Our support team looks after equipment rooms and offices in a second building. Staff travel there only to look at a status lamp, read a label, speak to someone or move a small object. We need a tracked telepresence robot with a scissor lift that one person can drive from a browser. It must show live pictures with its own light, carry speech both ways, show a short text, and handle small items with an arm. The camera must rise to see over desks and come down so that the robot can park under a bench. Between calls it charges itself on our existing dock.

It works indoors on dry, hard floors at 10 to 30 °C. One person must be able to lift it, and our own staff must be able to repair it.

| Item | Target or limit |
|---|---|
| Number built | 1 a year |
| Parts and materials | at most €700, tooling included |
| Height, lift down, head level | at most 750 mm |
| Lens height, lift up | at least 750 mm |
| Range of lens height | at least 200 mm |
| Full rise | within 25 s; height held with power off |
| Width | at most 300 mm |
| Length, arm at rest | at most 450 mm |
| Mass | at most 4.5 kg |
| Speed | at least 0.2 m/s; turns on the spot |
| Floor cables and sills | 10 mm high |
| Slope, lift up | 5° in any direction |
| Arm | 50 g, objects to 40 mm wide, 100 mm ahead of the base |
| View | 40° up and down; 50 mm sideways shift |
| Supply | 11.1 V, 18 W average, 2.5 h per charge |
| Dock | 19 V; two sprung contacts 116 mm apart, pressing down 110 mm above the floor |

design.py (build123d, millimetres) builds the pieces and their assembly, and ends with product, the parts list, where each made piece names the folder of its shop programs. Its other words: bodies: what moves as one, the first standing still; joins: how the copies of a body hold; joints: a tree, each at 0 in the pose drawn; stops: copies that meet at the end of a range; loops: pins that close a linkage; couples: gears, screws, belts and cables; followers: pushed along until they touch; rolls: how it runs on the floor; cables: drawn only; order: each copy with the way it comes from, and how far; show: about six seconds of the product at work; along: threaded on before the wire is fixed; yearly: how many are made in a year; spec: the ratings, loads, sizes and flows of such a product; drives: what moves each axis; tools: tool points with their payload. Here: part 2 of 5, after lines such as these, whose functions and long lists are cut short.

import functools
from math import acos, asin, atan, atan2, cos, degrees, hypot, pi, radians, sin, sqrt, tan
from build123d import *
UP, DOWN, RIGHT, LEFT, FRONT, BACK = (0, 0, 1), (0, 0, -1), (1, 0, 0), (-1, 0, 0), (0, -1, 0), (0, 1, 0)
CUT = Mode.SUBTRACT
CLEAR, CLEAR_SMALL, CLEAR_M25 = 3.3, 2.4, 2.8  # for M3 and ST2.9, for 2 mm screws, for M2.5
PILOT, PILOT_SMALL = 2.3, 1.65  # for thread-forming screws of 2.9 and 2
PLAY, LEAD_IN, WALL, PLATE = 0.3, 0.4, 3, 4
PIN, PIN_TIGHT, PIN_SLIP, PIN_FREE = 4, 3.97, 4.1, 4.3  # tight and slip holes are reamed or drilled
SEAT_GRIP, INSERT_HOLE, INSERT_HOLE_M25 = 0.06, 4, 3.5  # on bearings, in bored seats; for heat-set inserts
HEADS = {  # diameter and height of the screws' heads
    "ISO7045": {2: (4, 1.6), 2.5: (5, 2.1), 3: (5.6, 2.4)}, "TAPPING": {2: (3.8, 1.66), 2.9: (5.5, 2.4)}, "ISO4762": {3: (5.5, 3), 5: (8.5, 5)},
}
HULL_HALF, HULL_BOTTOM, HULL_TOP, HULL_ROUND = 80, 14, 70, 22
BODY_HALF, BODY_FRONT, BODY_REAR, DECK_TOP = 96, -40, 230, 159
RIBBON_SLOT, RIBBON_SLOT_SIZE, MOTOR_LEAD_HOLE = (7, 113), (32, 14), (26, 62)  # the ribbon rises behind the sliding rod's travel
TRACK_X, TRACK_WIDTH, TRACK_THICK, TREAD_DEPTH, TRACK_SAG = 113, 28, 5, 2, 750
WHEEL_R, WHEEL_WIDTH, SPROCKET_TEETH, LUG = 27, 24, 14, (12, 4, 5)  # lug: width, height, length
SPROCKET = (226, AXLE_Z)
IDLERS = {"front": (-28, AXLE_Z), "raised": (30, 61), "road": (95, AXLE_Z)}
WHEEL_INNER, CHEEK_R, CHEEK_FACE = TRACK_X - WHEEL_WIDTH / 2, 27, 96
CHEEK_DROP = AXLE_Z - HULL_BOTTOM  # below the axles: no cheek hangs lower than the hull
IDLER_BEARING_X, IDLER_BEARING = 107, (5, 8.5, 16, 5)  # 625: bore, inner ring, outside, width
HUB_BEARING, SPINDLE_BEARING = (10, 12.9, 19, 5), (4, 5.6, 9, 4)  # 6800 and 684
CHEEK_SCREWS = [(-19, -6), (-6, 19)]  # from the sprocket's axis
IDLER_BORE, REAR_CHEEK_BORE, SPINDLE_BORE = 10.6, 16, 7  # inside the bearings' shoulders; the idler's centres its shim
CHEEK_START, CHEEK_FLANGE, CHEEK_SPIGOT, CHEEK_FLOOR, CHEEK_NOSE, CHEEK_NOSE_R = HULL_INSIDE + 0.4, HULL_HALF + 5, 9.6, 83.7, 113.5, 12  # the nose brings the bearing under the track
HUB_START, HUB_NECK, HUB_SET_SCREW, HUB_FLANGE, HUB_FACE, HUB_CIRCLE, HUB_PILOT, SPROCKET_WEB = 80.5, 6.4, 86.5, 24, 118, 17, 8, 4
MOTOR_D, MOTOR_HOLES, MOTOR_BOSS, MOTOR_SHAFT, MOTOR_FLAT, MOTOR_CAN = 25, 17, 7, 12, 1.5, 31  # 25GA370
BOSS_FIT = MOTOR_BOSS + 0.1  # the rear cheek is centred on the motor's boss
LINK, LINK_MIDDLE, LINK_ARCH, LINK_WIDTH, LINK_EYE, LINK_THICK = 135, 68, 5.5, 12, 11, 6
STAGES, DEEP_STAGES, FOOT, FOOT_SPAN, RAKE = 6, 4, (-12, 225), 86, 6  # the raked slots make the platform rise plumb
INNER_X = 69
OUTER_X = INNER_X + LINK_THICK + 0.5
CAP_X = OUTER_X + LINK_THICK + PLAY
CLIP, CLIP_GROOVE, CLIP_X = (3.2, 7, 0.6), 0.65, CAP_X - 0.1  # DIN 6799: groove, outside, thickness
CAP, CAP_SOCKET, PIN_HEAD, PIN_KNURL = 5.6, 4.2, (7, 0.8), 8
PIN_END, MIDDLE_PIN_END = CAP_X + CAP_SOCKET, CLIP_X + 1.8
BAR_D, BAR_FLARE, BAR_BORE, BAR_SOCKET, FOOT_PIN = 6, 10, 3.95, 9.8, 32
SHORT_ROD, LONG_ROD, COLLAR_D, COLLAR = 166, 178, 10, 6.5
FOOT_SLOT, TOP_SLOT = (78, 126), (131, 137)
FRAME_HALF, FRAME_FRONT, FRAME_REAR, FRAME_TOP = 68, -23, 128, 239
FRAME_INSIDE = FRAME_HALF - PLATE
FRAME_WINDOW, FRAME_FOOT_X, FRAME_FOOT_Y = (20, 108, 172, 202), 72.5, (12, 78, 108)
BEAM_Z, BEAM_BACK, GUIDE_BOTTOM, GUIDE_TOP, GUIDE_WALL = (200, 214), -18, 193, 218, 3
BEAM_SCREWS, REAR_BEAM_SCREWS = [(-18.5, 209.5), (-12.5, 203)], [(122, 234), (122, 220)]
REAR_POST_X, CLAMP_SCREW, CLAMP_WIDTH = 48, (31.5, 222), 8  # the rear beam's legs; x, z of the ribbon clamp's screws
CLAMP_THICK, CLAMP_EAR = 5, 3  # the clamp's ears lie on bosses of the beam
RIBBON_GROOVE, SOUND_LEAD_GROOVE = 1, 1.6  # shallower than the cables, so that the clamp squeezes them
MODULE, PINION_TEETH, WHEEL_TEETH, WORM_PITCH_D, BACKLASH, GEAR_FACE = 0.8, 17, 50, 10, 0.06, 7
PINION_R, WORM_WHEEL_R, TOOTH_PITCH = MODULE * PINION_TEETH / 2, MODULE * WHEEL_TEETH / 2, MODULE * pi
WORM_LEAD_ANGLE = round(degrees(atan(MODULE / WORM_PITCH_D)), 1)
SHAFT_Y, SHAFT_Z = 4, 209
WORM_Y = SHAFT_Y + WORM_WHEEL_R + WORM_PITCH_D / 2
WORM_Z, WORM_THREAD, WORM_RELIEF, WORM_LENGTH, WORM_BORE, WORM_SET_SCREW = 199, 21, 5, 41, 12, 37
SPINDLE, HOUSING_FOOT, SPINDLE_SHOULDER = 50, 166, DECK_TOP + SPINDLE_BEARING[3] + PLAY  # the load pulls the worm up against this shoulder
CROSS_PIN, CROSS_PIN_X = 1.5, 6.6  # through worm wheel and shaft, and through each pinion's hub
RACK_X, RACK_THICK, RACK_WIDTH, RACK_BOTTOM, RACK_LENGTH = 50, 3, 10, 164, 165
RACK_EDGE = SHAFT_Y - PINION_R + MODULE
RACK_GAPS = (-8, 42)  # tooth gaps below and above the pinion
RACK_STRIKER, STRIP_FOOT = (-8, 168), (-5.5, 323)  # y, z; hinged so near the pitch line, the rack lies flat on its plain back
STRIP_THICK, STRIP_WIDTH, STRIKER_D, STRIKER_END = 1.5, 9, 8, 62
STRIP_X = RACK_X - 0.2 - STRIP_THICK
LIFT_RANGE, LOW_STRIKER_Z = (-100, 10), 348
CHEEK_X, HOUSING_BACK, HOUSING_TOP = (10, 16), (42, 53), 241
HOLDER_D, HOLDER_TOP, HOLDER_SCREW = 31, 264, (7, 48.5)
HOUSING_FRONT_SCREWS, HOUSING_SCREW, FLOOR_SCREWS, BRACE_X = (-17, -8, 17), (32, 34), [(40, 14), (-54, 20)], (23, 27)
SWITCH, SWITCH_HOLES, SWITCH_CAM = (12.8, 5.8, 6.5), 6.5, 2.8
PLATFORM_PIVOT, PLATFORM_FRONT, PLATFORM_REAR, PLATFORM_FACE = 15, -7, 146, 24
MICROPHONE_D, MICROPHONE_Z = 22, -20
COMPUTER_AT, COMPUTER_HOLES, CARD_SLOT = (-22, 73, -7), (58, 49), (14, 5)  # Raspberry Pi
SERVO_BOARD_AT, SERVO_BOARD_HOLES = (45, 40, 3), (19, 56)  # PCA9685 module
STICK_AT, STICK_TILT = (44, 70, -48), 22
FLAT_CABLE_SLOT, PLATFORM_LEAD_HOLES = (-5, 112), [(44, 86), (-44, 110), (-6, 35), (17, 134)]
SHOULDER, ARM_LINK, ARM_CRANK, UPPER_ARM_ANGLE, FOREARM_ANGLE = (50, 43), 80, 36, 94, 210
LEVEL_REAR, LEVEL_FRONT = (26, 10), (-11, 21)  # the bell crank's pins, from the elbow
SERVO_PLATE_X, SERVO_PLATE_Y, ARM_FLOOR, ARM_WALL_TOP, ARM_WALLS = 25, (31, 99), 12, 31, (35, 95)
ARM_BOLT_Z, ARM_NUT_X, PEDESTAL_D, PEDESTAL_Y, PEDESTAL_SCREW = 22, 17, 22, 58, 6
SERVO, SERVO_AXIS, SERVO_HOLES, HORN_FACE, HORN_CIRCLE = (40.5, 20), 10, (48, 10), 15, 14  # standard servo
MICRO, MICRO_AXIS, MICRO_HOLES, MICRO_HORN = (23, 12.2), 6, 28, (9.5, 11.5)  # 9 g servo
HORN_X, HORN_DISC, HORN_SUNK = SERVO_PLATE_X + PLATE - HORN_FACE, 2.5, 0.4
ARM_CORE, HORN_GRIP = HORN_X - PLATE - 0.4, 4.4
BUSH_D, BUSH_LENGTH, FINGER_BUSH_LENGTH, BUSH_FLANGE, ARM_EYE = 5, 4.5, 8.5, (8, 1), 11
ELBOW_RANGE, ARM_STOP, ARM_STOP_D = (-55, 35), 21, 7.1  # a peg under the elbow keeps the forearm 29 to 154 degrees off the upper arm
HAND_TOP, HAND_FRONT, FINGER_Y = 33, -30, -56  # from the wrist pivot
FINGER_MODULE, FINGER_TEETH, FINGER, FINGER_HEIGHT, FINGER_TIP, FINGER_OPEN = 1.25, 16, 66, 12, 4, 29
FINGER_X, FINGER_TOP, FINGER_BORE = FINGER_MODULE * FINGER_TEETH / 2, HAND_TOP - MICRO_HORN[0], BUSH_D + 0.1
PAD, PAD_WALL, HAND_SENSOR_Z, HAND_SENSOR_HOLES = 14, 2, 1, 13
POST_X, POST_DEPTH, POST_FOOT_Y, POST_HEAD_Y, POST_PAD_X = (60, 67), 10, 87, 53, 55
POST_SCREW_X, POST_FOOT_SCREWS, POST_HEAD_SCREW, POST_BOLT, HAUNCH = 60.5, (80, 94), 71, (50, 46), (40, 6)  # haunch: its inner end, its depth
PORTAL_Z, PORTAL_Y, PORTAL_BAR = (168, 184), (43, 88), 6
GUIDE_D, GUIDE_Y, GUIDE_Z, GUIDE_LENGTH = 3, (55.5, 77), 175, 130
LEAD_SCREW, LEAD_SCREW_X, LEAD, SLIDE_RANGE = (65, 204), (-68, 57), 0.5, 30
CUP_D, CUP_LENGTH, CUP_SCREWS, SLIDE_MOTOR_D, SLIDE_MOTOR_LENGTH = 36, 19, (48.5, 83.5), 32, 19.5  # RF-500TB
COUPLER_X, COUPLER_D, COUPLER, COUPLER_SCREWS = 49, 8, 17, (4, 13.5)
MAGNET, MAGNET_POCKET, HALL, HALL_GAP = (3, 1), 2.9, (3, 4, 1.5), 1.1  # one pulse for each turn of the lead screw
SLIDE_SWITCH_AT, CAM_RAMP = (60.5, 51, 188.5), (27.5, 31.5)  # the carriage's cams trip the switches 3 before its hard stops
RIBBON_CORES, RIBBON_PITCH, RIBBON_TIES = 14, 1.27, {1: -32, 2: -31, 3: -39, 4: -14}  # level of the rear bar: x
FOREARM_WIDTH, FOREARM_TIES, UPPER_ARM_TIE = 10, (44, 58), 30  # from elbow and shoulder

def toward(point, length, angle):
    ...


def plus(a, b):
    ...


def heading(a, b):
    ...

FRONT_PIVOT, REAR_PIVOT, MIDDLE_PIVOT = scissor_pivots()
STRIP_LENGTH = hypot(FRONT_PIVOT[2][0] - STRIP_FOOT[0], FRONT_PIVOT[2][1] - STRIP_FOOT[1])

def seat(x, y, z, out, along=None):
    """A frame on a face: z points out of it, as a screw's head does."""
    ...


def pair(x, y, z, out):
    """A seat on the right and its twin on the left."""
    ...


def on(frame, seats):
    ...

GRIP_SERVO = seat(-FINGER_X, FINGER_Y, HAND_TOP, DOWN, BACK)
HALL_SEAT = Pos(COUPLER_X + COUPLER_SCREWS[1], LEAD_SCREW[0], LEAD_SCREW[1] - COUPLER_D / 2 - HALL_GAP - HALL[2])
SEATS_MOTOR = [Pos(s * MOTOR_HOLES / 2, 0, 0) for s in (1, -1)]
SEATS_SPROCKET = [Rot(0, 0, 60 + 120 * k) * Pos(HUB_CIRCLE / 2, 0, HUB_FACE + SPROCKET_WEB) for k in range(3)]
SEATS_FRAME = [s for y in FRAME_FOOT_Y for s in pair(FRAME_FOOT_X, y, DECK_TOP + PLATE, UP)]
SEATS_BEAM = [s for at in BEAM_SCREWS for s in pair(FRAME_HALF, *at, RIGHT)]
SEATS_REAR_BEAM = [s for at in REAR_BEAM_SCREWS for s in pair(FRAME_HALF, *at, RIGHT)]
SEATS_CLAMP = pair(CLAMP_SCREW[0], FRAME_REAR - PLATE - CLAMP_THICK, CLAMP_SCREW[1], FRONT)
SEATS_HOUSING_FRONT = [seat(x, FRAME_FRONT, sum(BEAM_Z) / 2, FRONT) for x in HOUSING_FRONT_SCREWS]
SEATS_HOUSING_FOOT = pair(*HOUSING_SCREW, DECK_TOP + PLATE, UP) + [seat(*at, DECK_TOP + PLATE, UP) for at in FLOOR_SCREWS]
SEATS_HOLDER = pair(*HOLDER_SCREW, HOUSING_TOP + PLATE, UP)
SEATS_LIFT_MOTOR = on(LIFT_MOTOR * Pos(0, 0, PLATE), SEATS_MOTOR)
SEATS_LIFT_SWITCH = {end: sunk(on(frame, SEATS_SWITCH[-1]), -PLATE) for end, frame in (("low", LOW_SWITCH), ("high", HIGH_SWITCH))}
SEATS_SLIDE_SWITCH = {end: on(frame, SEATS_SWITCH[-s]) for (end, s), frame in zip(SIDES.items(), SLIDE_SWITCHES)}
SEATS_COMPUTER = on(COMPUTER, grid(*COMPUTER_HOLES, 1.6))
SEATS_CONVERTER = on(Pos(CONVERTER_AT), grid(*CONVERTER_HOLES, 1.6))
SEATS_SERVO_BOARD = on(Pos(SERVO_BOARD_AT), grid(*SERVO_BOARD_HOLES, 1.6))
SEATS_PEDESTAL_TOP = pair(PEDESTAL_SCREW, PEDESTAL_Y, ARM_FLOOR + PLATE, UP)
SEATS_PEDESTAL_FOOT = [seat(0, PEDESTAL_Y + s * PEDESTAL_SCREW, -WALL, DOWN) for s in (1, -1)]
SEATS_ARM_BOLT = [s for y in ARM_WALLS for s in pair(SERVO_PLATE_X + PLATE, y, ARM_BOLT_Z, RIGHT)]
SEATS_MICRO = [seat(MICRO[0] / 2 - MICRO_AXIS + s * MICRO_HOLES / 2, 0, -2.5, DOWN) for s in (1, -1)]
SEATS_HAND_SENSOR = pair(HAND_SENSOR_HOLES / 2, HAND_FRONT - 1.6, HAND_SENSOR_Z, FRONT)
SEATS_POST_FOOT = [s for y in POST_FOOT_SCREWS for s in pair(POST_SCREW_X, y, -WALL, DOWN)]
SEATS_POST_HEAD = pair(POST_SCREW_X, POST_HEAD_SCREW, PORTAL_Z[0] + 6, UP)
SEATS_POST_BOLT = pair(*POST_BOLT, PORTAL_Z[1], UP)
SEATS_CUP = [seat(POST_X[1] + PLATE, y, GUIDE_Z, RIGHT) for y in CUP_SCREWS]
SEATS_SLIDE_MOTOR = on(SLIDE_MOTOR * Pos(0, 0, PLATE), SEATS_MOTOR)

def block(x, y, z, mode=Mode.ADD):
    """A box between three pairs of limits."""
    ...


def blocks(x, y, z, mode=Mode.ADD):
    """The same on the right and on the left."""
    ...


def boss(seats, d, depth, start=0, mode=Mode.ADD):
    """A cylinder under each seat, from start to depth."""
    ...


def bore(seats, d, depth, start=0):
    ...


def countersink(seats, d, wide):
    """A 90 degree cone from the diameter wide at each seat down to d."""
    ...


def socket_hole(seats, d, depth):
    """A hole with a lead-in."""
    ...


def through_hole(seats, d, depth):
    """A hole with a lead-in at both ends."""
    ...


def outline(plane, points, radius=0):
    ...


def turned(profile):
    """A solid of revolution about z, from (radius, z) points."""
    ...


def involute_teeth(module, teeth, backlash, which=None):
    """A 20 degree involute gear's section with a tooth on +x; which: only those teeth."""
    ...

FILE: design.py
def make_front_cheek():
    with BuildPart() as part:
        revolve(outline(Plane.XZ, [
            (2.6, HULL_HALF), (CHEEK_DROP, HULL_HALF), (CHEEK_DROP, HULL_HALF + 5), (CHEEK_DROP - 1, HULL_HALF + 6), (CHEEK_DROP - 7, HULL_HALF + 6), (CHEEK_DROP - 7, HULL_HALF + 7),
            (CHEEK_DROP - 3, HULL_HALF + 11), (CHEEK_DROP - 3, CHEEK_FACE - 1), (CHEEK_DROP - 4, CHEEK_FACE), (2.6, CHEEK_FACE)]), Axis.Z)
        countersink([Pos(0, 0, CHEEK_FACE)], 5.2, 5.2 + 2 * LEAD_IN)
    return part.part


def make_axle_boss():
    return turned([(2.6, HULL_HALF), (8.5, HULL_HALF), (8.5, CHEEK_FACE - 1), (7.5, CHEEK_FACE), (2.6 + LEAD_IN, CHEEK_FACE), (2.6, CHEEK_FACE - LEAD_IN)])


SPACER_PROFILE = [(2.6, CHEEK_FACE), (7, CHEEK_FACE), (7, CHEEK_FACE + 2.7), (6.7, CHEEK_FACE + 3), (4, CHEEK_FACE + 3), (4, IDLER_BEARING_X - 0.3),
                  (3.7, IDLER_BEARING_X), (2.6 + PLAY, IDLER_BEARING_X), (2.6, IDLER_BEARING_X - PLAY)]


def make_axle_spacer():
    return turned(SPACER_PROFILE)


def make_right_rear_cheek():
    spigot, end = CHEEK_SPIGOT / 2, CHEEK_START
    with BuildPart() as part:
        revolve(outline(Plane.XZ, [
            (BOSS_FIT / 2 + PLAY, end), (spigot, end), (spigot, HULL_HALF), (CHEEK_R - 2, HULL_HALF), (CHEEK_R - 2, CHEEK_FLANGE), (15, CHEEK_FLANGE), (CHEEK_NOSE_R, WHEEL_INNER - 1),
            (CHEEK_NOSE_R, CHEEK_NOSE), (REAR_CHEEK_BORE / 2, CHEEK_NOSE), (REAR_CHEEK_BORE / 2, CHEEK_FLOOR), (BOSS_FIT / 2, CHEEK_FLOOR), (BOSS_FIT / 2, end + PLAY)]), Axis.Z)
        socket_hole([Pos(0, 0, CHEEK_NOSE)], HUB_BEARING[2] - SEAT_GRIP, HUB_BEARING[3])
        bore([seat(*at, CHEEK_FLANGE, UP) for at in CHEEK_SCREWS], CLEAR + PLAY, CHEEK_FLANGE - HULL_HALF)
        bore(on(Pos(0, 0, HULL_HALF), SEATS_MOTOR), 6.4, 0, -2.7)  # over the heads of the motor's screws
        bore([seat(CHEEK_R, 0, HUB_SET_SCREW, RIGHT)], 4.4, CHEEK_R)  # the key's way to the hub's set screw
        block((-CHEEK_R, CHEEK_R), (-CHEEK_R, -CHEEK_DROP), (HULL_HALF, CHEEK_FLANGE), CUT)  # level with the hull's floor
    return part.part


def make_left_rear_cheek():
    return mirror(make_right_rear_cheek(), Plane.XZ)


HUB_SEAT = HUB_BEARING[0] + 0.01  # m5
HUB_BODY, HUB_JOURNAL = CHEEK_FLOOR + 0.5, CHEEK_NOSE - HUB_BEARING[3] - 1
HUB_PROFILE = [(HUB_NECK / 2, HUB_START), (HUB_NECK / 2, HUB_BODY), (4.6, HUB_BODY), (4.9, HUB_BODY + 0.3), (4.9, HUB_JOURNAL), (HUB_SEAT / 2, HUB_JOURNAL + 0.4),
               (HUB_SEAT / 2, CHEEK_NOSE), (6.2, CHEEK_NOSE), (6.2, CHEEK_NOSE + 0.5), (HUB_FLANGE / 2, CHEEK_NOSE + 0.5),
               (HUB_FLANGE / 2, HUB_FACE), (HUB_PILOT / 2, HUB_FACE), (HUB_PILOT / 2, HUB_FACE + 3), (HUB_PILOT / 2 - 0.5, HUB_FACE + 3.5)]


def make_hub():
    with BuildPart() as part:
        revolve(outline(Plane.XZ, [(PIN / 2, HUB_START), *HUB_PROFILE, (PIN / 2, HUB_PROFILE[-1][1])]), Axis.Z)
        countersink([seat(0, 0, HUB_START, DOWN)], PIN, PIN + 2 * PLAY)
        bore(SEATS_SPROCKET, 3, 2 * SPROCKET_WEB)
        bore([seat(5, 0, HUB_SET_SCREW, RIGHT)], 3, 5)
    return part.part


def track_line(offset):
    """The loop round the wheels at that distance from their rims, from the foot of the sprocket."""
    front, raised = IDLERS["front"], IDLERS["raised"]
    chord, ramp = heading(raised, SPROCKET) + 90, heading(front, raised) + 90
    sag = degrees(asin(hypot(SPROCKET[0] - raised[0], SPROCKET[1] - raised[1]) / 2 / (TRACK_SAG + WHEEL_R)))
    rim = lambda wheel, angle: toward(wheel, WHEEL_R + offset, angle)
    wrap = lambda wheel, a, b: Edge.make_three_point_arc(rim(wheel, a), rim(wheel, (a + b) / 2), rim(wheel, b))
    dip = toward(toward(SPROCKET, TRACK_SAG + WHEEL_R, chord + sag), offset - TRACK_SAG, chord)
    return [wrap(SPROCKET, -90, chord + sag), Edge.make_three_point_arc(rim(SPROCKET, chord + sag), dip, rim(raised, chord - sag)), wrap(raised, chord - sag, ramp),
            Edge.make_line(rim(raised, ramp), rim(front, ramp)), wrap(front, ramp, 270), Edge.make_line(rim(front, 270), rim(SPROCKET, 270))]


def make_track():
    """Drawn flat: x and y here are the robot's y and z."""
    cord = 1.5
    line = Wire(track_line(cord))
    count = round(line.length / (2 * pi * (WHEEL_R + cord) / SPROCKET_TEETH))
    stations = [Location(Plane(line.position_at(k / count), x_dir=line.tangent_at(k / count), z_dir=UP)) for k in range(count)]
    width, height, length = LUG
    with BuildPart() as lug:
        extrude(outline(Plane.YZ, [(0, -width / 2), (cord, -width / 2), (cord + height, height - width / 2), (cord + height, width / 2 - height), (cord, width / 2), (0, width / 2)]), length / 2, both=True)
    with BuildPart() as part:
        with BuildSketch():
            add(Face(Wire(track_line(TRACK_THICK)), [Wire(track_line(0))]))
            with Locations(*[s * Pos(0, cord - TRACK_THICK) for s in stations]):
                Rectangle(3.5, 2 * TREAD_DEPTH, mode=CUT)
        extrude(amount=TRACK_WIDTH / 2, both=True)
        with Locations(*stations):
            add(lug.part)
    return part.part


# ---------------------------------------------------------------- lift frame and drive


def raked_slot(plane, pivot, ends):
    with BuildSketch(plane) as slot:
        with Locations(toward(pivot, sum(ends) / 2, -RAKE)):
            SlotCenterToCenter(ends[1] - ends[0], PIN_FREE + 0.1, rotation=-RAKE)
    return slot.sketch


@functools.cache
def frame_side():
    y0, y1, z0, z1 = FRAME_WINDOW
    face = Plane.YZ.offset(FRAME_INSIDE)
    with BuildPart() as part:
        with BuildSketch(face) as side:
            Polygon((FRAME_FRONT, DECK_TOP), (FRAME_REAR, DECK_TOP), (FRAME_REAR, FRAME_TOP), (FRAME_FRONT, FRAME_TOP), align=None)
            fillet(side.vertices().group_by(Axis.Y)[-1].sort_by(Axis.X)[0], 8)
        extrude(amount=PLATE)
        extrude(outline(face, [(y0, z0), (y1, z0), (y1, z1), (y0, z1 + 6)], 3), PLATE, mode=CUT)
        extrude(raked_slot(face, FOOT, FOOT_SLOT), PLATE, mode=CUT)
        block((FRAME_HALF, FRAME_FOOT_X + 4.5), (FRAME_FOOT_Y[0] - 7, FRAME_FOOT_Y[-1] + 7), (DECK_TOP, DECK_TOP + PLATE))
        pivot = [seat(OUTER_X - PLAY, *FOOT, RIGHT)]
        boss(pivot, LINK_EYE, OUTER_X - PLAY - FRAME_HALF)
        bore(pivot, PIN_TIGHT, 12)
        bore([seat(FRAME_HALF, SHAFT_Y, SHAFT_Z, RIGHT)], PIN_FREE, PLATE)
        bore(SEATS_FRAME + SEATS_BEAM + SEATS_REAR_BEAM, CLEAR, PLATE)
    return part.part


def make_right_frame_side():
    with BuildPart() as part:
        add(frame_side())
        bore(SEATS_LIFT_SWITCH["high"], CLEAR_SMALL, PLATE)
    return part.part


def make_left_frame_side():
    with BuildPart() as part:
        add(mirror(frame_side(), Plane.YZ, mode=Mode.PRIVATE))
        bore(SEATS_LIFT_SWITCH["low"], CLEAR_SMALL, PLATE)
    return part.part


def make_front_beam():
    """With the racks' guides, and the lift's hard stops on their outer walls."""
    back, outer, room = RACK_EDGE - RACK_WIDTH - 0.1, RACK_X + RACK_THICK + PLAY, PINION_R + MODULE + 0.8
    rear, wall = RACK_EDGE + 0.5, (outer, outer + GUIDE_WALL - 0.6)
    with BuildPart() as part:
        block((-FRAME_INSIDE, FRAME_INSIDE), (FRAME_FRONT, BEAM_BACK), BEAM_Z)
        blocks((RACK_X, FRAME_INSIDE), (FRAME_FRONT, BEAM_SCREWS[1][0] + 3.5), (BEAM_Z[0] - 1, BEAM_Z[1]))
        guide = [(FRAME_FRONT, BEAM_Z[1]), (FRAME_FRONT, BEAM_Z[0]), (FRAME_FRONT + 8, GUIDE_BOTTOM), (rear + GUIDE_WALL, GUIDE_BOTTOM), (rear + GUIDE_WALL, GUIDE_TOP), (BEAM_BACK, GUIDE_TOP)]
        for x in (RACK_X - GUIDE_WALL, -wall[1]):
            extrude(outline(Plane.YZ.offset(x), guide), wall[1] - RACK_X + GUIDE_WALL, dir=RIGHT)
        slot = [(back - 0.5, GUIDE_BOTTOM), (back, GUIDE_BOTTOM + 1), (back, GUIDE_TOP - 1), (back - 0.5, GUIDE_TOP), (rear, GUIDE_TOP), (rear, GUIDE_BOTTOM + 1), (rear + 0.5, GUIDE_BOTTOM)]
        for x in (RACK_X - PLAY, -outer):
            extrude(outline(Plane.YZ.offset(x), slot), RACK_THICK + 2 * PLAY, dir=RIGHT, mode=CUT)
        low_stop = STRIP_FOOT[1] + LIFT_RANGE[0] - HEADS["ISO4762"][3][0] / 2  # under the head of the strip's screw
        for s in (1, -1):
            pad = [(back - 3, GUIDE_TOP), (back, low_stop), (SHAFT_Y - room, low_stop), (SHAFT_Y - room, GUIDE_TOP)]
            extrude(outline(Plane.YZ.offset(s * outer), pad), wall[1] - outer, dir=(s, 0, 0))
        y, z = RACK_STRIKER[0], RACK_STRIKER[1] + LIFT_RANGE[1] + STRIKER_D / 2  # the high stop, over the rack's striker
        extrude(outline(Plane.YZ.offset(outer), [(FRAME_FRONT, BEAM_Z[0]), (y - 3, z), (y + 4, z), (y + 4, BEAM_Z[0])]), wall[1] - outer, dir=RIGHT)
        block((-FRAME_INSIDE, FRAME_INSIDE), (SHAFT_Y - room, SHAFT_Y), (SHAFT_Z - room, GUIDE_TOP), CUT)
        bore(SEATS_BEAM, PILOT, 13.6)
        bore(SEATS_HOUSING_FRONT, CLEAR, BEAM_BACK - FRAME_FRONT)
    return part.part


def make_rear_beam():
    (y, high), (_, low) = REAR_BEAM_SCREWS
    with BuildPart() as part:
        block((-FRAME_INSIDE, FRAME_INSIDE), (FRAME_REAR - PLATE, FRAME_REAR), (low - 5, FRAME_TOP))
        blocks((REAR_POST_X, FRAME_INSIDE), (FRAME_REAR - PLATE, FRAME_REAR), (DECK_TOP, low))
        blocks((FRAME_INSIDE - 11, FRAME_INSIDE), (y - 3.5, FRAME_REAR), (DECK_TOP, FRAME_TOP))
        bore(SEATS_REAR_BEAM, PILOT, 13.6)
        boss(SEATS_CLAMP, CLAMP_WIDTH, CLAMP_THICK, CLAMP_EAR)
        bore(SEATS_CLAMP, PILOT, CLAMP_THICK + PLATE)
    return part.part


def make_ribbon_clamp():
    """A bridge over the ribbon and the sound lead, on the rear beam."""
    with BuildPart() as part:
        with BuildSketch():
            SlotCenterToCenter(2 * CLAMP_SCREW[0], CLAMP_WIDTH)
            with GridLocations(2 * CLAMP_SCREW[0], 0, 2, 1):
                Circle(CLEAR / 2, mode=CUT)
        extrude(amount=-CLAMP_THICK)
        blocks((CLAMP_SCREW[0] - CLAMP_WIDTH / 2 - PLAY, CLAMP_SCREW[0] + CLAMP_WIDTH), (-CLAMP_WIDTH, CLAMP_WIDTH), (-CLAMP_THICK, -CLAMP_EAR), CUT)
        for x, width, depth in ((RIBBON_SLOT[0] + 1.5, RIBBON_CORES * RIBBON_PITCH + 1, RIBBON_GROOVE), (RIBBON_SLOT[0] - 9.5, 3.4, SOUND_LEAD_GROOVE)):
            block((x - width / 2, x + width / 2), (-CLAMP_WIDTH, CLAMP_WIDTH), (-CLAMP_THICK, depth - CLAMP_THICK), CUT)
    return part.part


def make_gear_housing():
    inside, outside = CHEEK_X
    back, rear = HOUSING_BACK
    tower = WORM_Y - 13
    with BuildPart() as part:
        cheek = [(BEAM_BACK, BEAM_Z[0]), (tower, BEAM_Z[0]), (back, BEAM_Z[0] - 20), (back, HOUSING_TOP), (tower + 6, HOUSING_TOP), (tower + 6, BEAM_Z[1] + 4), (tower, BEAM_Z[1] + 1), (BEAM_BACK, BEAM_Z[1])]
        for x in (inside, -outside):
            extrude(outline(Plane.YZ.offset(x), cheek), outside - inside, dir=RIGHT)
        block((-outside, outside), HOUSING_BACK, (DECK_TOP, HOUSING_TOP))
        block((-outside, outside), (WORM_Y - 8, rear), (DECK_TOP, HOUSING_FOOT))
        (right, front), (left, middle), wide = *FLOOR_SCREWS, HOUSING_SCREW[0] + 5
        floor = [(right + 5, front - 5), (right + 5, middle + 5), (wide, HOUSING_SCREW[1]), (wide, rear), (-wide, rear), (-wide, back), (left - 5, middle + 3), (left - 5, front - 5)]
        extrude(outline(Plane.XY.offset(DECK_TOP), floor), PLATE, dir=UP)
        for x in ((-BRACE_X[1], HOUSING_FRONT_SCREWS[1] + 3.2), (inside, BRACE_X[1])):  # they take the front beam's screws
            block(x, (BEAM_BACK, BEAM_BACK + 10), BEAM_Z)
        brace = [(BEAM_BACK, BEAM_Z[0]), (BEAM_BACK + 10, BEAM_Z[0]), (HOUSING_SCREW[1] + 4, DECK_TOP + PLATE), *[(HOUSING_SCREW[1] - 12, DECK_TOP + PLATE + z) for z in (0, 5)]]
        for s in (1, -1):
            extrude(outline(Plane.YZ.offset(s * BRACE_X[0]), brace), BRACE_X[1] - BRACE_X[0], dir=(s, 0, 0))
        foot = [seat(0, WORM_Y, DECK_TOP, DOWN)]
        socket_hole(foot, SPINDLE_BEARING[2] - SEAT_GRIP, SPINDLE_SHOULDER - DECK_TOP)
        bore(foot, SPINDLE_BORE, HOUSING_FOOT - DECK_TOP)
        bore([seat(outside, SHAFT_Y, SHAFT_Z, RIGHT)], PIN_SLIP, 2 * outside)
        bore(SEATS_HOUSING_FRONT + SEATS_HOLDER, PILOT, 15)
        bore(SEATS_HOUSING_FOOT, CLEAR, PLATE)
    return part.part


def make_motor_holder():
    with BuildPart() as part:
        top = [seat(0, WORM_Y, HOLDER_TOP, UP)]
        boss(top, HOLDER_D, HOLDER_TOP - HOUSING_TOP)
        block((-HOLDER_D / 2 + 2, HOLDER_D / 2 - 2), (WORM_Y, HOUSING_BACK[1]), (HOUSING_TOP, HOUSING_TOP + PLATE))
        socket_hole(top, MOTOR_D + PLAY, HOLDER_TOP - HOUSING_TOP - PLATE)
        bore(top, MOTOR_BOSS + PLAY, HOLDER_TOP - HOUSING_TOP)
        bore(SEATS_HOLDER + SEATS_LIFT_MOTOR, CLEAR, PLATE)
        countersink(SEATS_LIFT_MOTOR, CLEAR, 6.8)
    return part.part


WORM_TIP, WORM_ROOT = WORM_PITCH_D / 2 + MODULE, WORM_PITCH_D / 2 - 1.25 * MODULE
WORM_NECK, SPINDLE_FIT = WORM_ROOT - 0.2, 3.98
WORM_GAP = lambda r: TOOTH_PITCH / 2 + BACKLASH + 2 * (r - WORM_PITCH_D / 2) * tan(radians(20))  # the thread's gap at radius r
WORM_FIRST_GAP = (SHAFT_Z - WORM_Z) % TOOTH_PITCH - 2 * TOOTH_PITCH


def make_worm():
    """Single start, right hand; on +x a gap lies level with the wheel's axis."""
    section = [(r, s * WORM_GAP(r) / 2) for r, s in ((WORM_ROOT, -1), (WORM_TIP + 0.2, -1), (WORM_TIP + 0.2, 1), (WORM_ROOT, 1))]
    with BuildPart() as turn:
        sweep(outline(Plane.XZ, section), Edge.make_helix(TOOTH_PITCH, TOOTH_PITCH, WORM_PITCH_D / 2), is_frenet=True)
    with BuildPart() as part:
        revolve(outline(Plane.XZ, [(0, 0), (WORM_TIP, 0), (WORM_TIP, WORM_THREAD), (WORM_NECK, WORM_THREAD), (WORM_NECK, WORM_THREAD + WORM_RELIEF),
                                   (WORM_TIP, WORM_THREAD + WORM_RELIEF), (WORM_TIP, WORM_LENGTH), (0, WORM_LENGTH)]), Axis.Z)
        for k in range(int((WORM_THREAD + 1.2 - WORM_FIRST_GAP) / TOOTH_PITCH) + 1):
            add(Pos(0, 0, WORM_FIRST_GAP + k * TOOTH_PITCH) * turn.part, mode=CUT)
        bore([seat(0, 0, 0, DOWN)], SPINDLE_FIT, WORM_LENGTH)
        bore([seat(0, 0, WORM_LENGTH, UP)], PIN, WORM_BORE)
        bore([seat(WORM_TIP, 0, WORM_SET_SCREW, RIGHT)], 3, WORM_TIP)
    return part.part


WHEEL_HUB, PINION_HUB = (12, CHEEK_X[0] - PLAY), COLLAR  # diameter and half length; length
RACK_MIDDLE = RACK_X + RACK_THICK / 2
SEAT_PINION_PIN = seat(COLLAR_D / 2, 0, -(GEAR_FACE + PINION_HUB) / 2, RIGHT)
SEATS_SHAFT_PINS = [seat(PIN / 2, 0, z, RIGHT) for z in (CROSS_PIN_X, *[s * (RACK_MIDDLE + SEAT_PINION_PIN.position.Z) for s in (1, -1)])]  # in one line: they clock the pinions


def make_worm_wheel():
    """A plain helical wheel at the worm's lead angle."""
    twist = degrees(GEAR_FACE * tan(radians(WORM_LEAD_ANGLE)) / WORM_WHEEL_R)
    section = Pos(0, 0, -GEAR_FACE / 2) * Rot(0, 0, -twist / 2) * involute_teeth(MODULE, WHEEL_TEETH, BACKLASH).face()
    with BuildPart() as part:
        add(Solid.extrude_linear_with_rotation(section, (0, 0, 0), (0, 0, GEAR_FACE), twist))
        Cylinder(WHEEL_HUB[0] / 2, 2 * WHEEL_HUB[1])
        Hole(PIN / 2)
        bore([seat(WHEEL_HUB[0] / 2, 0, CROSS_PIN_X, RIGHT)], CROSS_PIN, WHEEL_HUB[0])
    return part.part


def make_pinion():
    with BuildPart() as part:
        extrude(involute_teeth(MODULE, PINION_TEETH, BACKLASH), GEAR_FACE / 2, both=True)
        boss([seat(0, 0, -GEAR_FACE / 2, UP)], COLLAR_D, PINION_HUB)
        Hole(PIN / 2)
        bore([SEAT_PINION_PIN], CROSS_PIN, COLLAR_D)
    return part.part


SEATS_RACK = [seat(RACK_THICK / 2, y - SHAFT_Y + PINION_R, z - SHAFT_Z, RIGHT) for y, z in (RACK_STRIKER, STRIP_FOOT)]


def make_rack():
    """Its origin lies on the pitch line, in the gap that the pinion stands in."""
    bottom = RACK_BOTTOM - SHAFT_Z
    gap = lambda y: TOOTH_PITCH / 4 + BACKLASH / 2 + y * tan(radians(20))
    with BuildPart() as part:
        block((-RACK_THICK / 2, RACK_THICK / 2), (MODULE - RACK_WIDTH, MODULE), (bottom, bottom + RACK_LENGTH))
        with BuildSketch(Plane.YZ):
            with Locations(*[(0, k * TOOTH_PITCH) for k in range(RACK_GAPS[0], RACK_GAPS[1] + 1)]):
                Polygon(*[(y, s * gap(y)) for y, s in ((-1.25 * MODULE, -1), (MODULE, -1), (MODULE, 1), (-1.25 * MODULE, 1))], align=None)
        extrude(amount=RACK_THICK, both=True, mode=CUT)
        bore(SEATS_RACK, 3, RACK_THICK)
    return part.part


STRIP_HOLES = [(0, 3.2), (LOW_STRIKER_Z - STRIP_FOOT[1], CLEAR), (STRIP_LENGTH, PIN_FREE)]  # along it, diameter


def make_push_strip():
    with BuildPart() as part:
        with BuildSketch():
            with Locations((STRIP_LENGTH / 2, 0)):
                SlotCenterToCenter(STRIP_LENGTH, STRIP_WIDTH)
            for along, d in STRIP_HOLES:
                with Locations((along, 0)):
                    Circle(d / 2, mode=CUT)
        extrude(amount=STRIP_THICK)
    return part.part


def striker(length, hole):
    return turned([(hole / 2, 0), (STRIKER_D / 2, 0), (STRIKER_D / 2, length - 0.5), (STRIKER_D / 2 - 0.5, length), (hole / 2, length)])


def make_strip_striker():
    return striker(STRIKER_END - STRIP_X - STRIP_THICK, PILOT)


def make_rack_striker():
    with BuildPart() as part:
        add(striker(STRIKER_END - RACK_X - RACK_THICK, CLEAR))
        bore([Pos(0, 0, STRIKER_END - RACK_X - RACK_THICK)], 5.8, 2)
    return part.part


def make_collar():
    with BuildPart() as part:
        Cylinder(COLLAR_D / 2, COLLAR)
        chamfer(part.edges().filter_by(GeomType.CIRCLE), 0.3)
        Hole(PIN_SLIP / 2)
        bore([seat(COLLAR_D / 2, 0, 0, RIGHT)], 3, COLLAR_D / 2)
    return part.part


def rod(d, length):
    with BuildPart() as part:
        Cylinder(d / 2, length)
        chamfer(part.edges().filter_by(GeomType.CIRCLE), LEAD_IN)
    return part.part


def make_short_rod():
    return rod(PIN, SHORT_ROD)


def make_long_rod():
    return rod(PIN, LONG_ROD)


def make_pinion_shaft():
    with BuildPart() as part:
        add(rod(PIN, 2 * FRAME_HALF))
        bore(SEATS_SHAFT_PINS, CROSS_PIN, PIN)
    return part.part

def make_guide_rod():
    return rod(GUIDE_D, GUIDE_LENGTH)


# ---------------------------------------------------------------- scissors

LINK_HOLES = [(0, 0), (LINK_MIDDLE, LINK_ARCH), (LINK, 0)]
LINK_FITS = {"foot": [PIN_TIGHT] * 3, "inner": [PIN_SLIP, PIN_TIGHT, PIN_TIGHT], "outer": [PIN_SLIP, PIN_SLIP, PIN_TIGHT]}  # from the lower end


def scissor_link(kind, deep=True):
    """Deepest at the middle pivot, where it bends most; the top stages carry little, and their links are slim so that they nest."""
    eyes = list(zip(LINK_HOLES, (LINK_EYE / 2, LINK_WIDTH / 2, LINK_EYE / 2)))
    with BuildPart() as part:
        with BuildSketch():
            for (a, ra), (b, rb) in (eyes[:2], eyes[1:], eyes[::2])[: 2 + deep]:
                spread = degrees(acos((ra - rb) / hypot(b[0] - a[0], b[1] - a[1])))
                add(outline(Plane.XY, [toward(at, r, heading(a, b) + s * spread) for at, r, s in ((a, ra, 1), (a, ra, -1), (b, rb, -1), (b, rb, 1))]))
            for at, r in eyes:
                with Locations(at):
                    Circle(r)
        extrude(amount=LINK_THICK)
        for at, d in zip(LINK_HOLES, LINK_FITS[kind]):
            through_hole([seat(*at, LINK_THICK, UP)], d, LINK_THICK)
    return part.part


def make_inner_link():
    return scissor_link("inner")


def make_outer_link():
    return scissor_link("outer")


def make_foot_link():
    return scissor_link("foot")


def make_top_inner_link():
    return scissor_link("inner", deep=False)


def make_top_outer_link():
    return scissor_link("outer", deep=False)


# The pivot pins are drawn in place: z is their distance from the centre line.
BAR_END, INNER_CAP_X = INNER_X - 0.2, INNER_X - PLAY
INNER_CLIP_X = INNER_CAP_X + CAP_X - CLIP_X
BAR_PIN, STUB_PIN, MIDDLE_PIN = (BAR_END - BAR_SOCKET, PIN_END), (INNER_CAP_X - CAP_SOCKET, PIN_END), (INNER_X - PIN_HEAD[1], MIDDLE_PIN_END)
OUTER_GROOVE, INNER_GROOVE = (CLIP_X, CLIP_X + CLIP_GROOVE), (INNER_CLIP_X - CLIP_GROOVE, INNER_CLIP_X)


def pivot_pin(ends, grooves, head=False):
    start, end = ends
    r, root = PIN / 2, CLIP[0] / 2
    first = [(PIN_HEAD[0] / 2, start), (PIN_HEAD[0] / 2, INNER_X), (r, INNER_X)] if head else [(r - LEAD_IN, start), (r, start + LEAD_IN)]
    cuts = [at for a, b in grooves for at in ((r, a), (root, a), (root, b), (r, b))]
    return turned([(0, start), *first, *cuts, (r, end - LEAD_IN), (r - LEAD_IN, end), (0, end)])


def make_middle_pin():
    return pivot_pin(MIDDLE_PIN, [OUTER_GROOVE], head=True)


def make_bar_pin():
    """Its inner end is knurled and pressed into the cross bar, to the socket's floor"""
    return pivot_pin(BAR_PIN, [OUTER_GROOVE])


def make_stub_pin():
    return pivot_pin(STUB_PIN, [INNER_GROOVE, OUTER_GROOVE])


def make_cross_bar():
    half = [(BAR_D / 2, BAR_END - 14), (BAR_FLARE / 2, BAR_END - 5), (BAR_FLARE / 2, BAR_END), (0, BAR_END)]
    with BuildPart() as part:
        revolve(outline(Plane.XZ, [(r, -z) for r, z in half[::-1]] + half), Axis.Z)
        socket_hole([seat(0, 0, BAR_END, UP), seat(0, 0, -BAR_END, DOWN)], BAR_BORE, BAR_SOCKET)
    return part.part


def make_pivot_cap():
    """Pushed onto the pin's end, over its clip."""
    recess = CLIP_GROOVE + 0.2
    with BuildPart() as part:
        revolve(outline(Plane.XZ, [(0, 0), (LINK_EYE / 2, 0), (LINK_EYE / 2, 2.4), (3.7, 3.6), (2.7, CAP), (0, CAP)]), Axis.Z)
        bore([seat(0, 0, 0, DOWN)], CLIP[1] + 2 * PLAY, recess)
        socket_hole([seat(0, 0, recess, DOWN)], PIN_TIGHT, CAP_SOCKET - recess)
    return part.part


def make_pivot_spacer():
    return turned([(PIN_FREE / 2, 0), (BAR_FLARE / 2, 0), (BAR_FLARE / 2, OUTER_X - FRAME_HALF - 2 * PLAY), (PIN_FREE / 2, OUTER_X - FRAME_HALF - 2 * PLAY)])


# ---------------------------------------------------------------- platform and arm


def make_platform():
    pivot = (0, -PLATFORM_PIVOT)
    keel = toward(pivot, PLATFORM_REAR, -RAKE)[1] - 5.5
    with BuildPart() as part:
        block((-FRAME_HALF, FRAME_HALF), (PLATFORM_FRONT, PLATFORM_REAR), (-WALL, 0))
        block((-FRAME_HALF, FRAME_HALF), (PLATFORM_FRONT, PLATFORM_FRONT + WALL), (-PLATFORM_FACE, 0))
        block((-FRAME_HALF, FRAME_HALF), (PLATFORM_REAR - WALL, PLATFORM_REAR), (-PLATFORM_FACE, 0))
        blocks((INNER_X - 10, FRAME_HALF), (PLATFORM_FRONT, 0), (-PLATFORM_FACE, -PLATFORM_PIVOT - 5.5), CUT)  # room for the folded bar's flares
        for x in (FRAME_INSIDE, -FRAME_HALF):
            face = Plane.YZ.offset(x)
            extrude(outline(face, [(PLATFORM_FRONT, 0), (PLATFORM_FRONT, -PLATFORM_PIVOT - 5.5), (0, -PLATFORM_PIVOT - 5.5), (PLATFORM_REAR, keel), (PLATFORM_REAR, 0)]), PLATE, dir=RIGHT)
            extrude(raked_slot(face, pivot, TOP_SLOT), PLATE, mode=CUT)
        bore(pair(FRAME_HALF, *pivot, RIGHT), PIN_FREE, PLATE)
        for y in (22, 124):  # ribs
            block((-FRAME_INSIDE, FRAME_INSIDE), (y - 1, y + 1), (-9, 0))
        x, y, z = STICK_AT
        block((x - 6, x + 6), (y + 4, y + 9.5), (z - 4, 0))
        boss(SEATS_COMPUTER, 7, 1.6 - COMPUTER_AT[2], 1.6)
        bore(SEATS_COMPUTER, INSERT_HOLE_M25, 7.4)
        boss(SEATS_SERVO_BOARD + SEATS_CONVERTER, 6, 11, 1.6 + SERVO_BOARD_AT[2])
        bore(SEATS_SERVO_BOARD + SEATS_CONVERTER, PILOT_SMALL, 11)
        card = [(COMPUTER_AT[1] + s * half, -WALL - z) for s in (1, -1) for half, z in [(CARD_SLOT[0] / 2, 0), (CARD_SLOT[0] / 2, CARD_SLOT[1]), (1, CARD_SLOT[1] + CARD_SLOT[0] / 2)][::s]]
        extrude(outline(Plane.YZ.offset(-FRAME_HALF), card), PLATE, dir=RIGHT, mode=CUT)  # for the computer's memory card
        y = MIDDLE_PIVOT[STAGES][0] - FRONT_PIVOT[STAGES][0]
        blocks((FRAME_HALF - 1, FRAME_HALF), (y - 6, y + 6), (keel, -PLATFORM_PIVOT), CUT)  # room for the top middle pins' heads
        bore(SEATS_POST_FOOT + SEATS_PEDESTAL_FOOT, CLEAR, WALL)
        socket_hole([seat(0, PLATFORM_FRONT, MICROPHONE_Z, FRONT)], 4.2, WALL)
        bore([seat(*at, 0, UP) for at in PLATFORM_LEAD_HOLES], 12, WALL)
        with BuildSketch():
            with Locations(FLAT_CABLE_SLOT):
                SlotOverall(24, 5)
        extrude(amount=-WALL, mode=CUT)
    return part.part


def make_board_spacer():
    return turned([(CLEAR_SMALL / 2, 0), (2.7, 0), (2.7, SERVO_BOARD_AT[2]), (CLEAR_SMALL / 2, SERVO_BOARD_AT[2])])


def make_arm_pedestal():
    with BuildPart() as part:
        boss([seat(0, PEDESTAL_Y, ARM_FLOOR, UP)], PEDESTAL_D, ARM_FLOOR)
        bore(SEATS_PEDESTAL_TOP + SEATS_PEDESTAL_FOOT, PILOT, ARM_FLOOR + PLATE)
    return part.part


def make_arm_base():
    half = SERVO_PLATE_X
    anchor = plus(SHOULDER, LEVEL_REAR)
    with BuildPart() as part:
        block((-half, half), ARM_WALLS, (ARM_FLOOR, ARM_FLOOR + PLATE))
        for y in ARM_WALLS:
            block((-half, half), (y - 3.2, y + 3.2), (ARM_FLOOR, ARM_WALL_TOP))
            blocks((ARM_NUT_X - 0.3, ARM_NUT_X + 2.4), (y - 3.2, y + 3.2), (ARM_BOLT_Z - 2.85, ARM_BOLT_Z + 2.85), CUT)  # M3 nuts
        bore(SEATS_ARM_BOLT, CLEAR, 16)
        with BuildSketch(Plane.YZ.offset(-HORN_X - PLAY)):  # the fixed end of the levelling links
            Polygon((anchor[0] - 9, ARM_FLOOR), (anchor[0] + 9, ARM_FLOOR), (anchor[0] + ARM_EYE / 2, anchor[1]), (anchor[0] - ARM_EYE / 2, anchor[1]), align=None)
            with Locations(anchor):
                Circle(ARM_EYE / 2)
                Circle(CLEAR / 2, mode=CUT)
        extrude(amount=-PLATE)
        bore(SEATS_PEDESTAL_TOP, CLEAR, PLATE)
        block((-7, 7), (ARM_WALLS[0] + 3.2, ARM_WALLS[0] + 10), (ARM_FLOOR, ARM_FLOOR + PLATE), CUT)  # for the hand's leads
    return part.part


def make_servo_plate():
    y0, y1 = SERVO_PLATE_Y
    centre = (SHOULDER[0] - SERVO_AXIS + SERVO[0] / 2, SHOULDER[1])
    with BuildPart() as part:
        extrude(outline(Plane.XY, [(y0, ARM_FLOOR), (y1, ARM_FLOOR), (y1, ARM_WALL_TOP), (y1 - 9, SHOULDER[1] + 14), (y0, SHOULDER[1] + 14)], 2), PLATE)
        with BuildSketch():
            with Locations(centre):
                Rectangle(SERVO[0] + 2 * PLAY, SERVO[1] + 2 * PLAY)
                with GridLocations(*SERVO_HOLES, 2, 2):
                    Circle(CLEAR / 2)
            with Locations(*[(y, ARM_BOLT_Z) for y in ARM_WALLS]):
                Circle(CLEAR / 2)
        extrude(amount=PLATE, mode=CUT)
    return part.part


def lever(holes, width, hub=0):
    """A flat link along x with eyes at (x, hole diameter); hub: a disc for a servo's horn at the origin."""
    ends = [x for x, _ in holes] + [0]
    with BuildSketch() as sketch:
        with Locations(((min(ends) + max(ends)) / 2, 0)):
            Rectangle(max(ends) - min(ends), width)
        for x, d in holes:
            with Locations((x, 0)):
                Circle(ARM_EYE / 2)
                Circle(d / 2, mode=CUT)
        if hub:
            Circle(hub / 2)
            Circle(3, mode=CUT)
            with GridLocations(0, HORN_CIRCLE, 1, 2):
                Circle(CLEAR / 2, mode=CUT)
    return sketch.sketch


def make_upper_arm():
    with BuildPart() as part:
        extrude(lever([(ARM_LINK, CLEAR)], ARM_EYE, hub=21), PLATE)
        with BuildSketch():
            with Locations((ARM_LINK - 26, 0)):
                SlotCenterToCenter(52, ARM_EYE)
        extrude(amount=HORN_X + ARM_CORE)
        for x in (39, 58):
            block((x - 7, x + 7), (-ARM_EYE, ARM_EYE), (PLATE, HORN_X + ARM_CORE - PLATE), CUT)
        boss([Pos(ARM_LINK - ARM_STOP, 0, 2 * HORN_X)], ARM_STOP_D, HORN_X - ARM_CORE)
        bore([seat(ARM_LINK, 0, 0, DOWN)], CLEAR, HORN_X + ARM_CORE)
        bore([seat(0, s * HORN_CIRCLE / 2, PLATE, UP) for s in (1, -1)], 6, HORN_SUNK)
    return part.part


def make_crank():
    with BuildPart() as part:
        extrude(lever([(ARM_CRANK, CLEAR)], 10, hub=21), PLATE)
        bore([seat(0, s * HORN_CIRCLE / 2, 0, DOWN) for s in (1, -1)], 6, HORN_SUNK)
    return part.part


def make_forearm():
    with BuildPart() as part:
        extrude(lever([(-ARM_CRANK, CLEAR), (ARM_LINK, BUSH_D + PLAY)], FOREARM_WIDTH), PLATE)
        belly = [(-20, FOREARM_WIDTH / 2), (0, 8), (40, FOREARM_WIDTH / 2)]
        extrude(outline(Plane.XY, belly + [(x, -y) for x, y in belly[::-1]]), PLATE)
        bore([Pos(0, 0, PLATE)], BUSH_D + PLAY, PLATE)
    return part.part


def make_arm_link():
    with BuildPart() as part:
        extrude(lever([(0, BUSH_D + PLAY), (ARM_LINK, BUSH_D + PLAY)], 7), PLATE)
    return part.part


def make_bell_crank():
    pins = [(0, 0), LEVEL_REAR, LEVEL_FRONT]
    with BuildPart() as part:
        with BuildSketch():
            Polygon(*pins, align=None)
            offset(amount=ARM_EYE / 2)
        extrude(amount=PLATE)
        for at, d in zip(pins, (BUSH_D + PLAY, CLEAR, CLEAR)):
            bore([seat(*at, PLATE, UP)], d, PLATE)
    return part.part


BUSH, FINGER_BUSH = BUSH_FLANGE[1] + BUSH_LENGTH, BUSH_FLANGE[1] + FINGER_BUSH_LENGTH


def bush_profile(length):
    return [(1.6, 0), (BUSH_FLANGE[0] / 2, 0), (BUSH_FLANGE[0] / 2, -BUSH_FLANGE[1]), (BUSH_D / 2, -BUSH_FLANGE[1]), (BUSH_D / 2, 0.2 - length), (BUSH_D / 2 - 0.2, -length), (1.6, -length)]


def make_pivot_bush():
    return turned(bush_profile(BUSH))


def make_finger_bush():
    return turned(bush_profile(FINGER_BUSH))


def micro_servo_window(frame, depth):
    """The window and the two pilot holes for a 9 g servo."""
    with Locations(frame * Pos(MICRO[0] / 2 - MICRO_AXIS, 0, depth / 2)):
        Box(MICRO[0] + 0.4, MICRO[1] + 0.4, depth, mode=CUT)
    bore(on(frame, SEATS_MICRO), PILOT_SMALL, 2.5 + depth)


def horn_pocket(frame):
    """The pocket that a 9 g servo's single-arm horn drives."""
    with BuildSketch(Plane(frame).offset(MICRO_HORN[0])) as pocket:
        Circle(3.6)
        with Locations((6, 0)):
            SlotCenterToCenter(12, 4.2)
    extrude(pocket.sketch, MICRO_HORN[1] - MICRO_HORN[0], mode=CUT)


def make_wrist():
    with BuildPart() as part:
        side = [(6, -6), (6, 6), (-5, 27), (-16, HAND_TOP), (HAND_FRONT, HAND_TOP), (HAND_FRONT, -6)]
        extrude(outline(Plane.YZ, side), ARM_CORE, both=True)
        with BuildSketch(Plane.XY.offset(HAND_TOP)):
            with Locations((0, FINGER_Y + 10)):
                RectangleRounded(40, 48, 4)
        extrude(amount=-PLATE)
        boss(on(GRIP_SERVO, SEATS_MICRO), 5, 8.5, 2.5)
        micro_servo_window(GRIP_SERVO, 6)
        pivot = [seat(FINGER_X, FINGER_Y, HAND_TOP, UP)]
        boss(pivot, 9, HAND_TOP - FINGER_TOP - PLAY)
        bore(pivot, CLEAR, HAND_TOP - FINGER_TOP)
        bore([seat(ARM_CORE, *at, RIGHT) for at in ((0, 0), LEVEL_FRONT)], CLEAR, 2 * ARM_CORE)
        extrude(outline(Plane.YZ, [(-8, 0), (-12, 12), (-21, 16), (-21, 0)], 2), ARM_CORE, both=True, mode=CUT)
        bore(SEATS_HAND_SENSOR, PILOT_SMALL, 8)
    return part.part


def finger(inward, teeth):
    """Closed, hanging under its pivot; inward: 1 if the other finger is on +x."""
    tip = FINGER_X - FINGER_TIP / 2 - PAD_WALL
    edges = [(-4, 0), (-3, -24), (tip - FINGER_TIP / 2, -45), (tip - FINGER_TIP / 2, PAD_WALL - FINGER), (tip + FINGER_TIP / 2, PAD_WALL - FINGER), (tip + FINGER_TIP / 2, -44), (3, -22), (4, 0)]
    with BuildPart() as part:
        extrude(involute_teeth(FINGER_MODULE, FINGER_TEETH, 0.15, teeth), -FINGER_HEIGHT)
        extrude(outline(Plane.XY, [(inward * x, y) for x, y in edges]), -FINGER_HEIGHT)
        block((-FINGER_X, FINGER_X), (-42, -16), (-FINGER_HEIGHT / 2 - 1.5, -FINGER_HEIGHT / 2 + 1.5), CUT)
    return part.part


def make_driven_finger():
    horn = Rot(0, 0, FINGER_OPEN) * seat(0, 0, MICRO_HORN[0], DOWN, BACK)
    with BuildPart() as part:
        add(finger(1, [-1, 0, 1, 2, 3]))
        with BuildSketch(Plane(horn).offset(MICRO_HORN[0])):
            with Locations((6, 0)):
                SlotCenterToCenter(12, 8.5)
        extrude(amount=FINGER_HEIGHT)
        horn_pocket(horn)
        bore([Pos()], CLEAR_SMALL, FINGER_HEIGHT)
        bore([Pos()], 4.6, FINGER_HEIGHT, HORN_GRIP)
    return part.part


def make_idle_finger():
    with BuildPart() as part:
        add(finger(-1, [FINGER_TEETH / 2 - k - 0.5 for k in range(-1, 3)]))
        bore([Pos()], FINGER_BORE, FINGER_HEIGHT)
        bore([Pos()], BUSH_FLANGE[0] + 1, FINGER_HEIGHT, FINGER_BUSH_LENGTH - PLAY - 0.1)
    return part.part


# ---------------------------------------------------------------- portal and head


def post_y(z):
    return POST_FOOT_Y + (POST_HEAD_Y - POST_FOOT_Y) * z / PORTAL_Z[0]


def make_right_post():
    top, half = PORTAL_Z[0], POST_DEPTH / 2
    foot, head = (POST_FOOT_SCREWS[0] - 5, POST_FOOT_SCREWS[1] + 5), POST_HEAD_SCREW + 5
    with BuildPart() as part:
        side = [(foot[0], 0), (foot[1], 0), (foot[1], 9), (post_y(16) + half, 16), (post_y(top - 16) + half, top - 16), (head, top - 9), (head, top),
                (POST_HEAD_Y - half, top), (POST_HEAD_Y - half, top - 9), (post_y(top - 14) - half, top - 14), (post_y(14) - half, 14), (foot[0], 9)]
        extrude(outline(Plane.YZ.offset(POST_PAD_X), side), POST_X[1] - POST_PAD_X, dir=RIGHT)
        waist = [(POST_PAD_X - 1, 8), (POST_X[0], 15), (POST_X[0], top - 15), (POST_PAD_X - 1, top - 8)]
        extrude(outline(Plane.XZ, waist), -2 * POST_FOOT_Y, mode=CUT)
        reach, depth = HAUNCH
        haunch = [(reach, top), (POST_X[1], top), (POST_X[1], top - depth), (POST_BOLT[0] - 3.5, top - depth), (reach, top - 1.5)]
        extrude(outline(Plane.XZ.offset(-PORTAL_Y[0]), haunch), POST_HEAD_Y + half - PORTAL_Y[0], dir=BACK)
        bore(SEATS_POST_BOLT, CLEAR, PORTAL_Z[1] - top + depth)
        bore(SEATS_POST_FOOT, PILOT, 10.5)
        bore(SEATS_POST_HEAD, PILOT, 14)
    return part.part


def make_left_post():
    return mirror(make_right_post(), Plane.YZ)


def make_portal_beam():
    half, front = POST_X[1], PORTAL_Y[0]
    with BuildPart() as part:
        block((-half, half), (front, front + PORTAL_BAR), PORTAL_Z)
        block((-half, half), (PORTAL_Y[1] - WALL, PORTAL_Y[1]), (PORTAL_Z[0] + 4, PORTAL_Z[1]))  # rear tie
        blocks((POST_PAD_X, half), PORTAL_Y, PORTAL_Z)
        with BuildSketch(Plane.YZ.offset(-half)):
            with Locations((LEAD_SCREW[0], (LEAD_SCREW[1] + PORTAL_Z[1]) / 2)):
                SlotCenterToCenter(LEAD_SCREW[1] - PORTAL_Z[1], 8, rotation=90)
            with Locations(LEAD_SCREW):
                Circle(CLEAR / 2, mode=CUT)
        extrude(amount=3.4)
        x, y, z = SLIDE_SWITCH_AT
        blocks((POST_PAD_X, half), (y, y + SWITCH[2] + 1), (PORTAL_Z[1], z - SWITCH[1] / 2))  # under the switches
        x, y, z = HALL_SEAT.position
        block((x - 2.5, x + 2), (y - 2.5, y + 2), (PORTAL_Z[1], z))  # under the Hall sensor
        bore(SEATS_POST_BOLT, CLEAR, PORTAL_Z[1] - PORTAL_Z[0])
        bore(SEATS_POST_HEAD, CLEAR, 6)
        bore(SEATS_POST_HEAD, 6, 0, -10)
        bore([seat(half, y, GUIDE_Z, RIGHT) for y in GUIDE_Y], GUIDE_D + PLAY, half + GUIDE_LENGTH / 2)
        bore(SEATS_CUP, PILOT, 14)
        bore(SEATS_SLIDE_SWITCH["right"] + SEATS_SLIDE_SWITCH["left"], PILOT_SMALL, 12.5)
    return part.part


def make_motor_cup():
    face = [seat(POST_X[1] + CUP_LENGTH, *LEAD_SCREW, RIGHT)]
    with BuildPart() as part:
        boss(face, CUP_D, CUP_LENGTH)
        foot = [(PORTAL_Y[0], PORTAL_Z[0]), (PORTAL_Y[1], PORTAL_Z[0]), (PORTAL_Y[1], PORTAL_Z[1]), (LEAD_SCREW[0] + 14, LEAD_SCREW[1]), (LEAD_SCREW[0] - 14, LEAD_SCREW[1]), (PORTAL_Y[0], PORTAL_Z[1])]
        extrude(outline(Plane.YZ.offset(POST_X[1]), foot, 2), PLATE)
        socket_hole(face, SLIDE_MOTOR_D + PLAY, CUP_LENGTH - PLATE)
        bore(face, 6.5, CUP_LENGTH)
        bore(SEATS_CUP, CLEAR, PLATE)
        bore(SEATS_SLIDE_MOTOR, CLEAR_M25, PLATE)
    return part.part


COUPLER_ROD = LEAD_SCREW_X[1] - COUPLER_X
SEAT_MAGNET = seat(-COUPLER_D / 2, 0, COUPLER_SCREWS[1], LEFT)


def make_coupler():
    with BuildPart() as part:
        revolve(outline(Plane.XZ, [(1.5, 0), (COUPLER_D / 2 - 0.5, 0), (COUPLER_D / 2, 0.5), (COUPLER_D / 2, COUPLER), (1, COUPLER), (1, COUPLER_ROD), (1.5, COUPLER_ROD)]), Axis.Z)
        bore([seat(COUPLER_D / 2, 0, z, RIGHT) for z in COUPLER_SCREWS], 2, COUPLER_D / 2)
        bore([SEAT_MAGNET], MAGNET_POCKET, MAGNET[1] + PLAY)
    return part.part


CARRIAGE_END = POST_PAD_X - SLIDE_RANGE  # its base meets the portal's end blocks
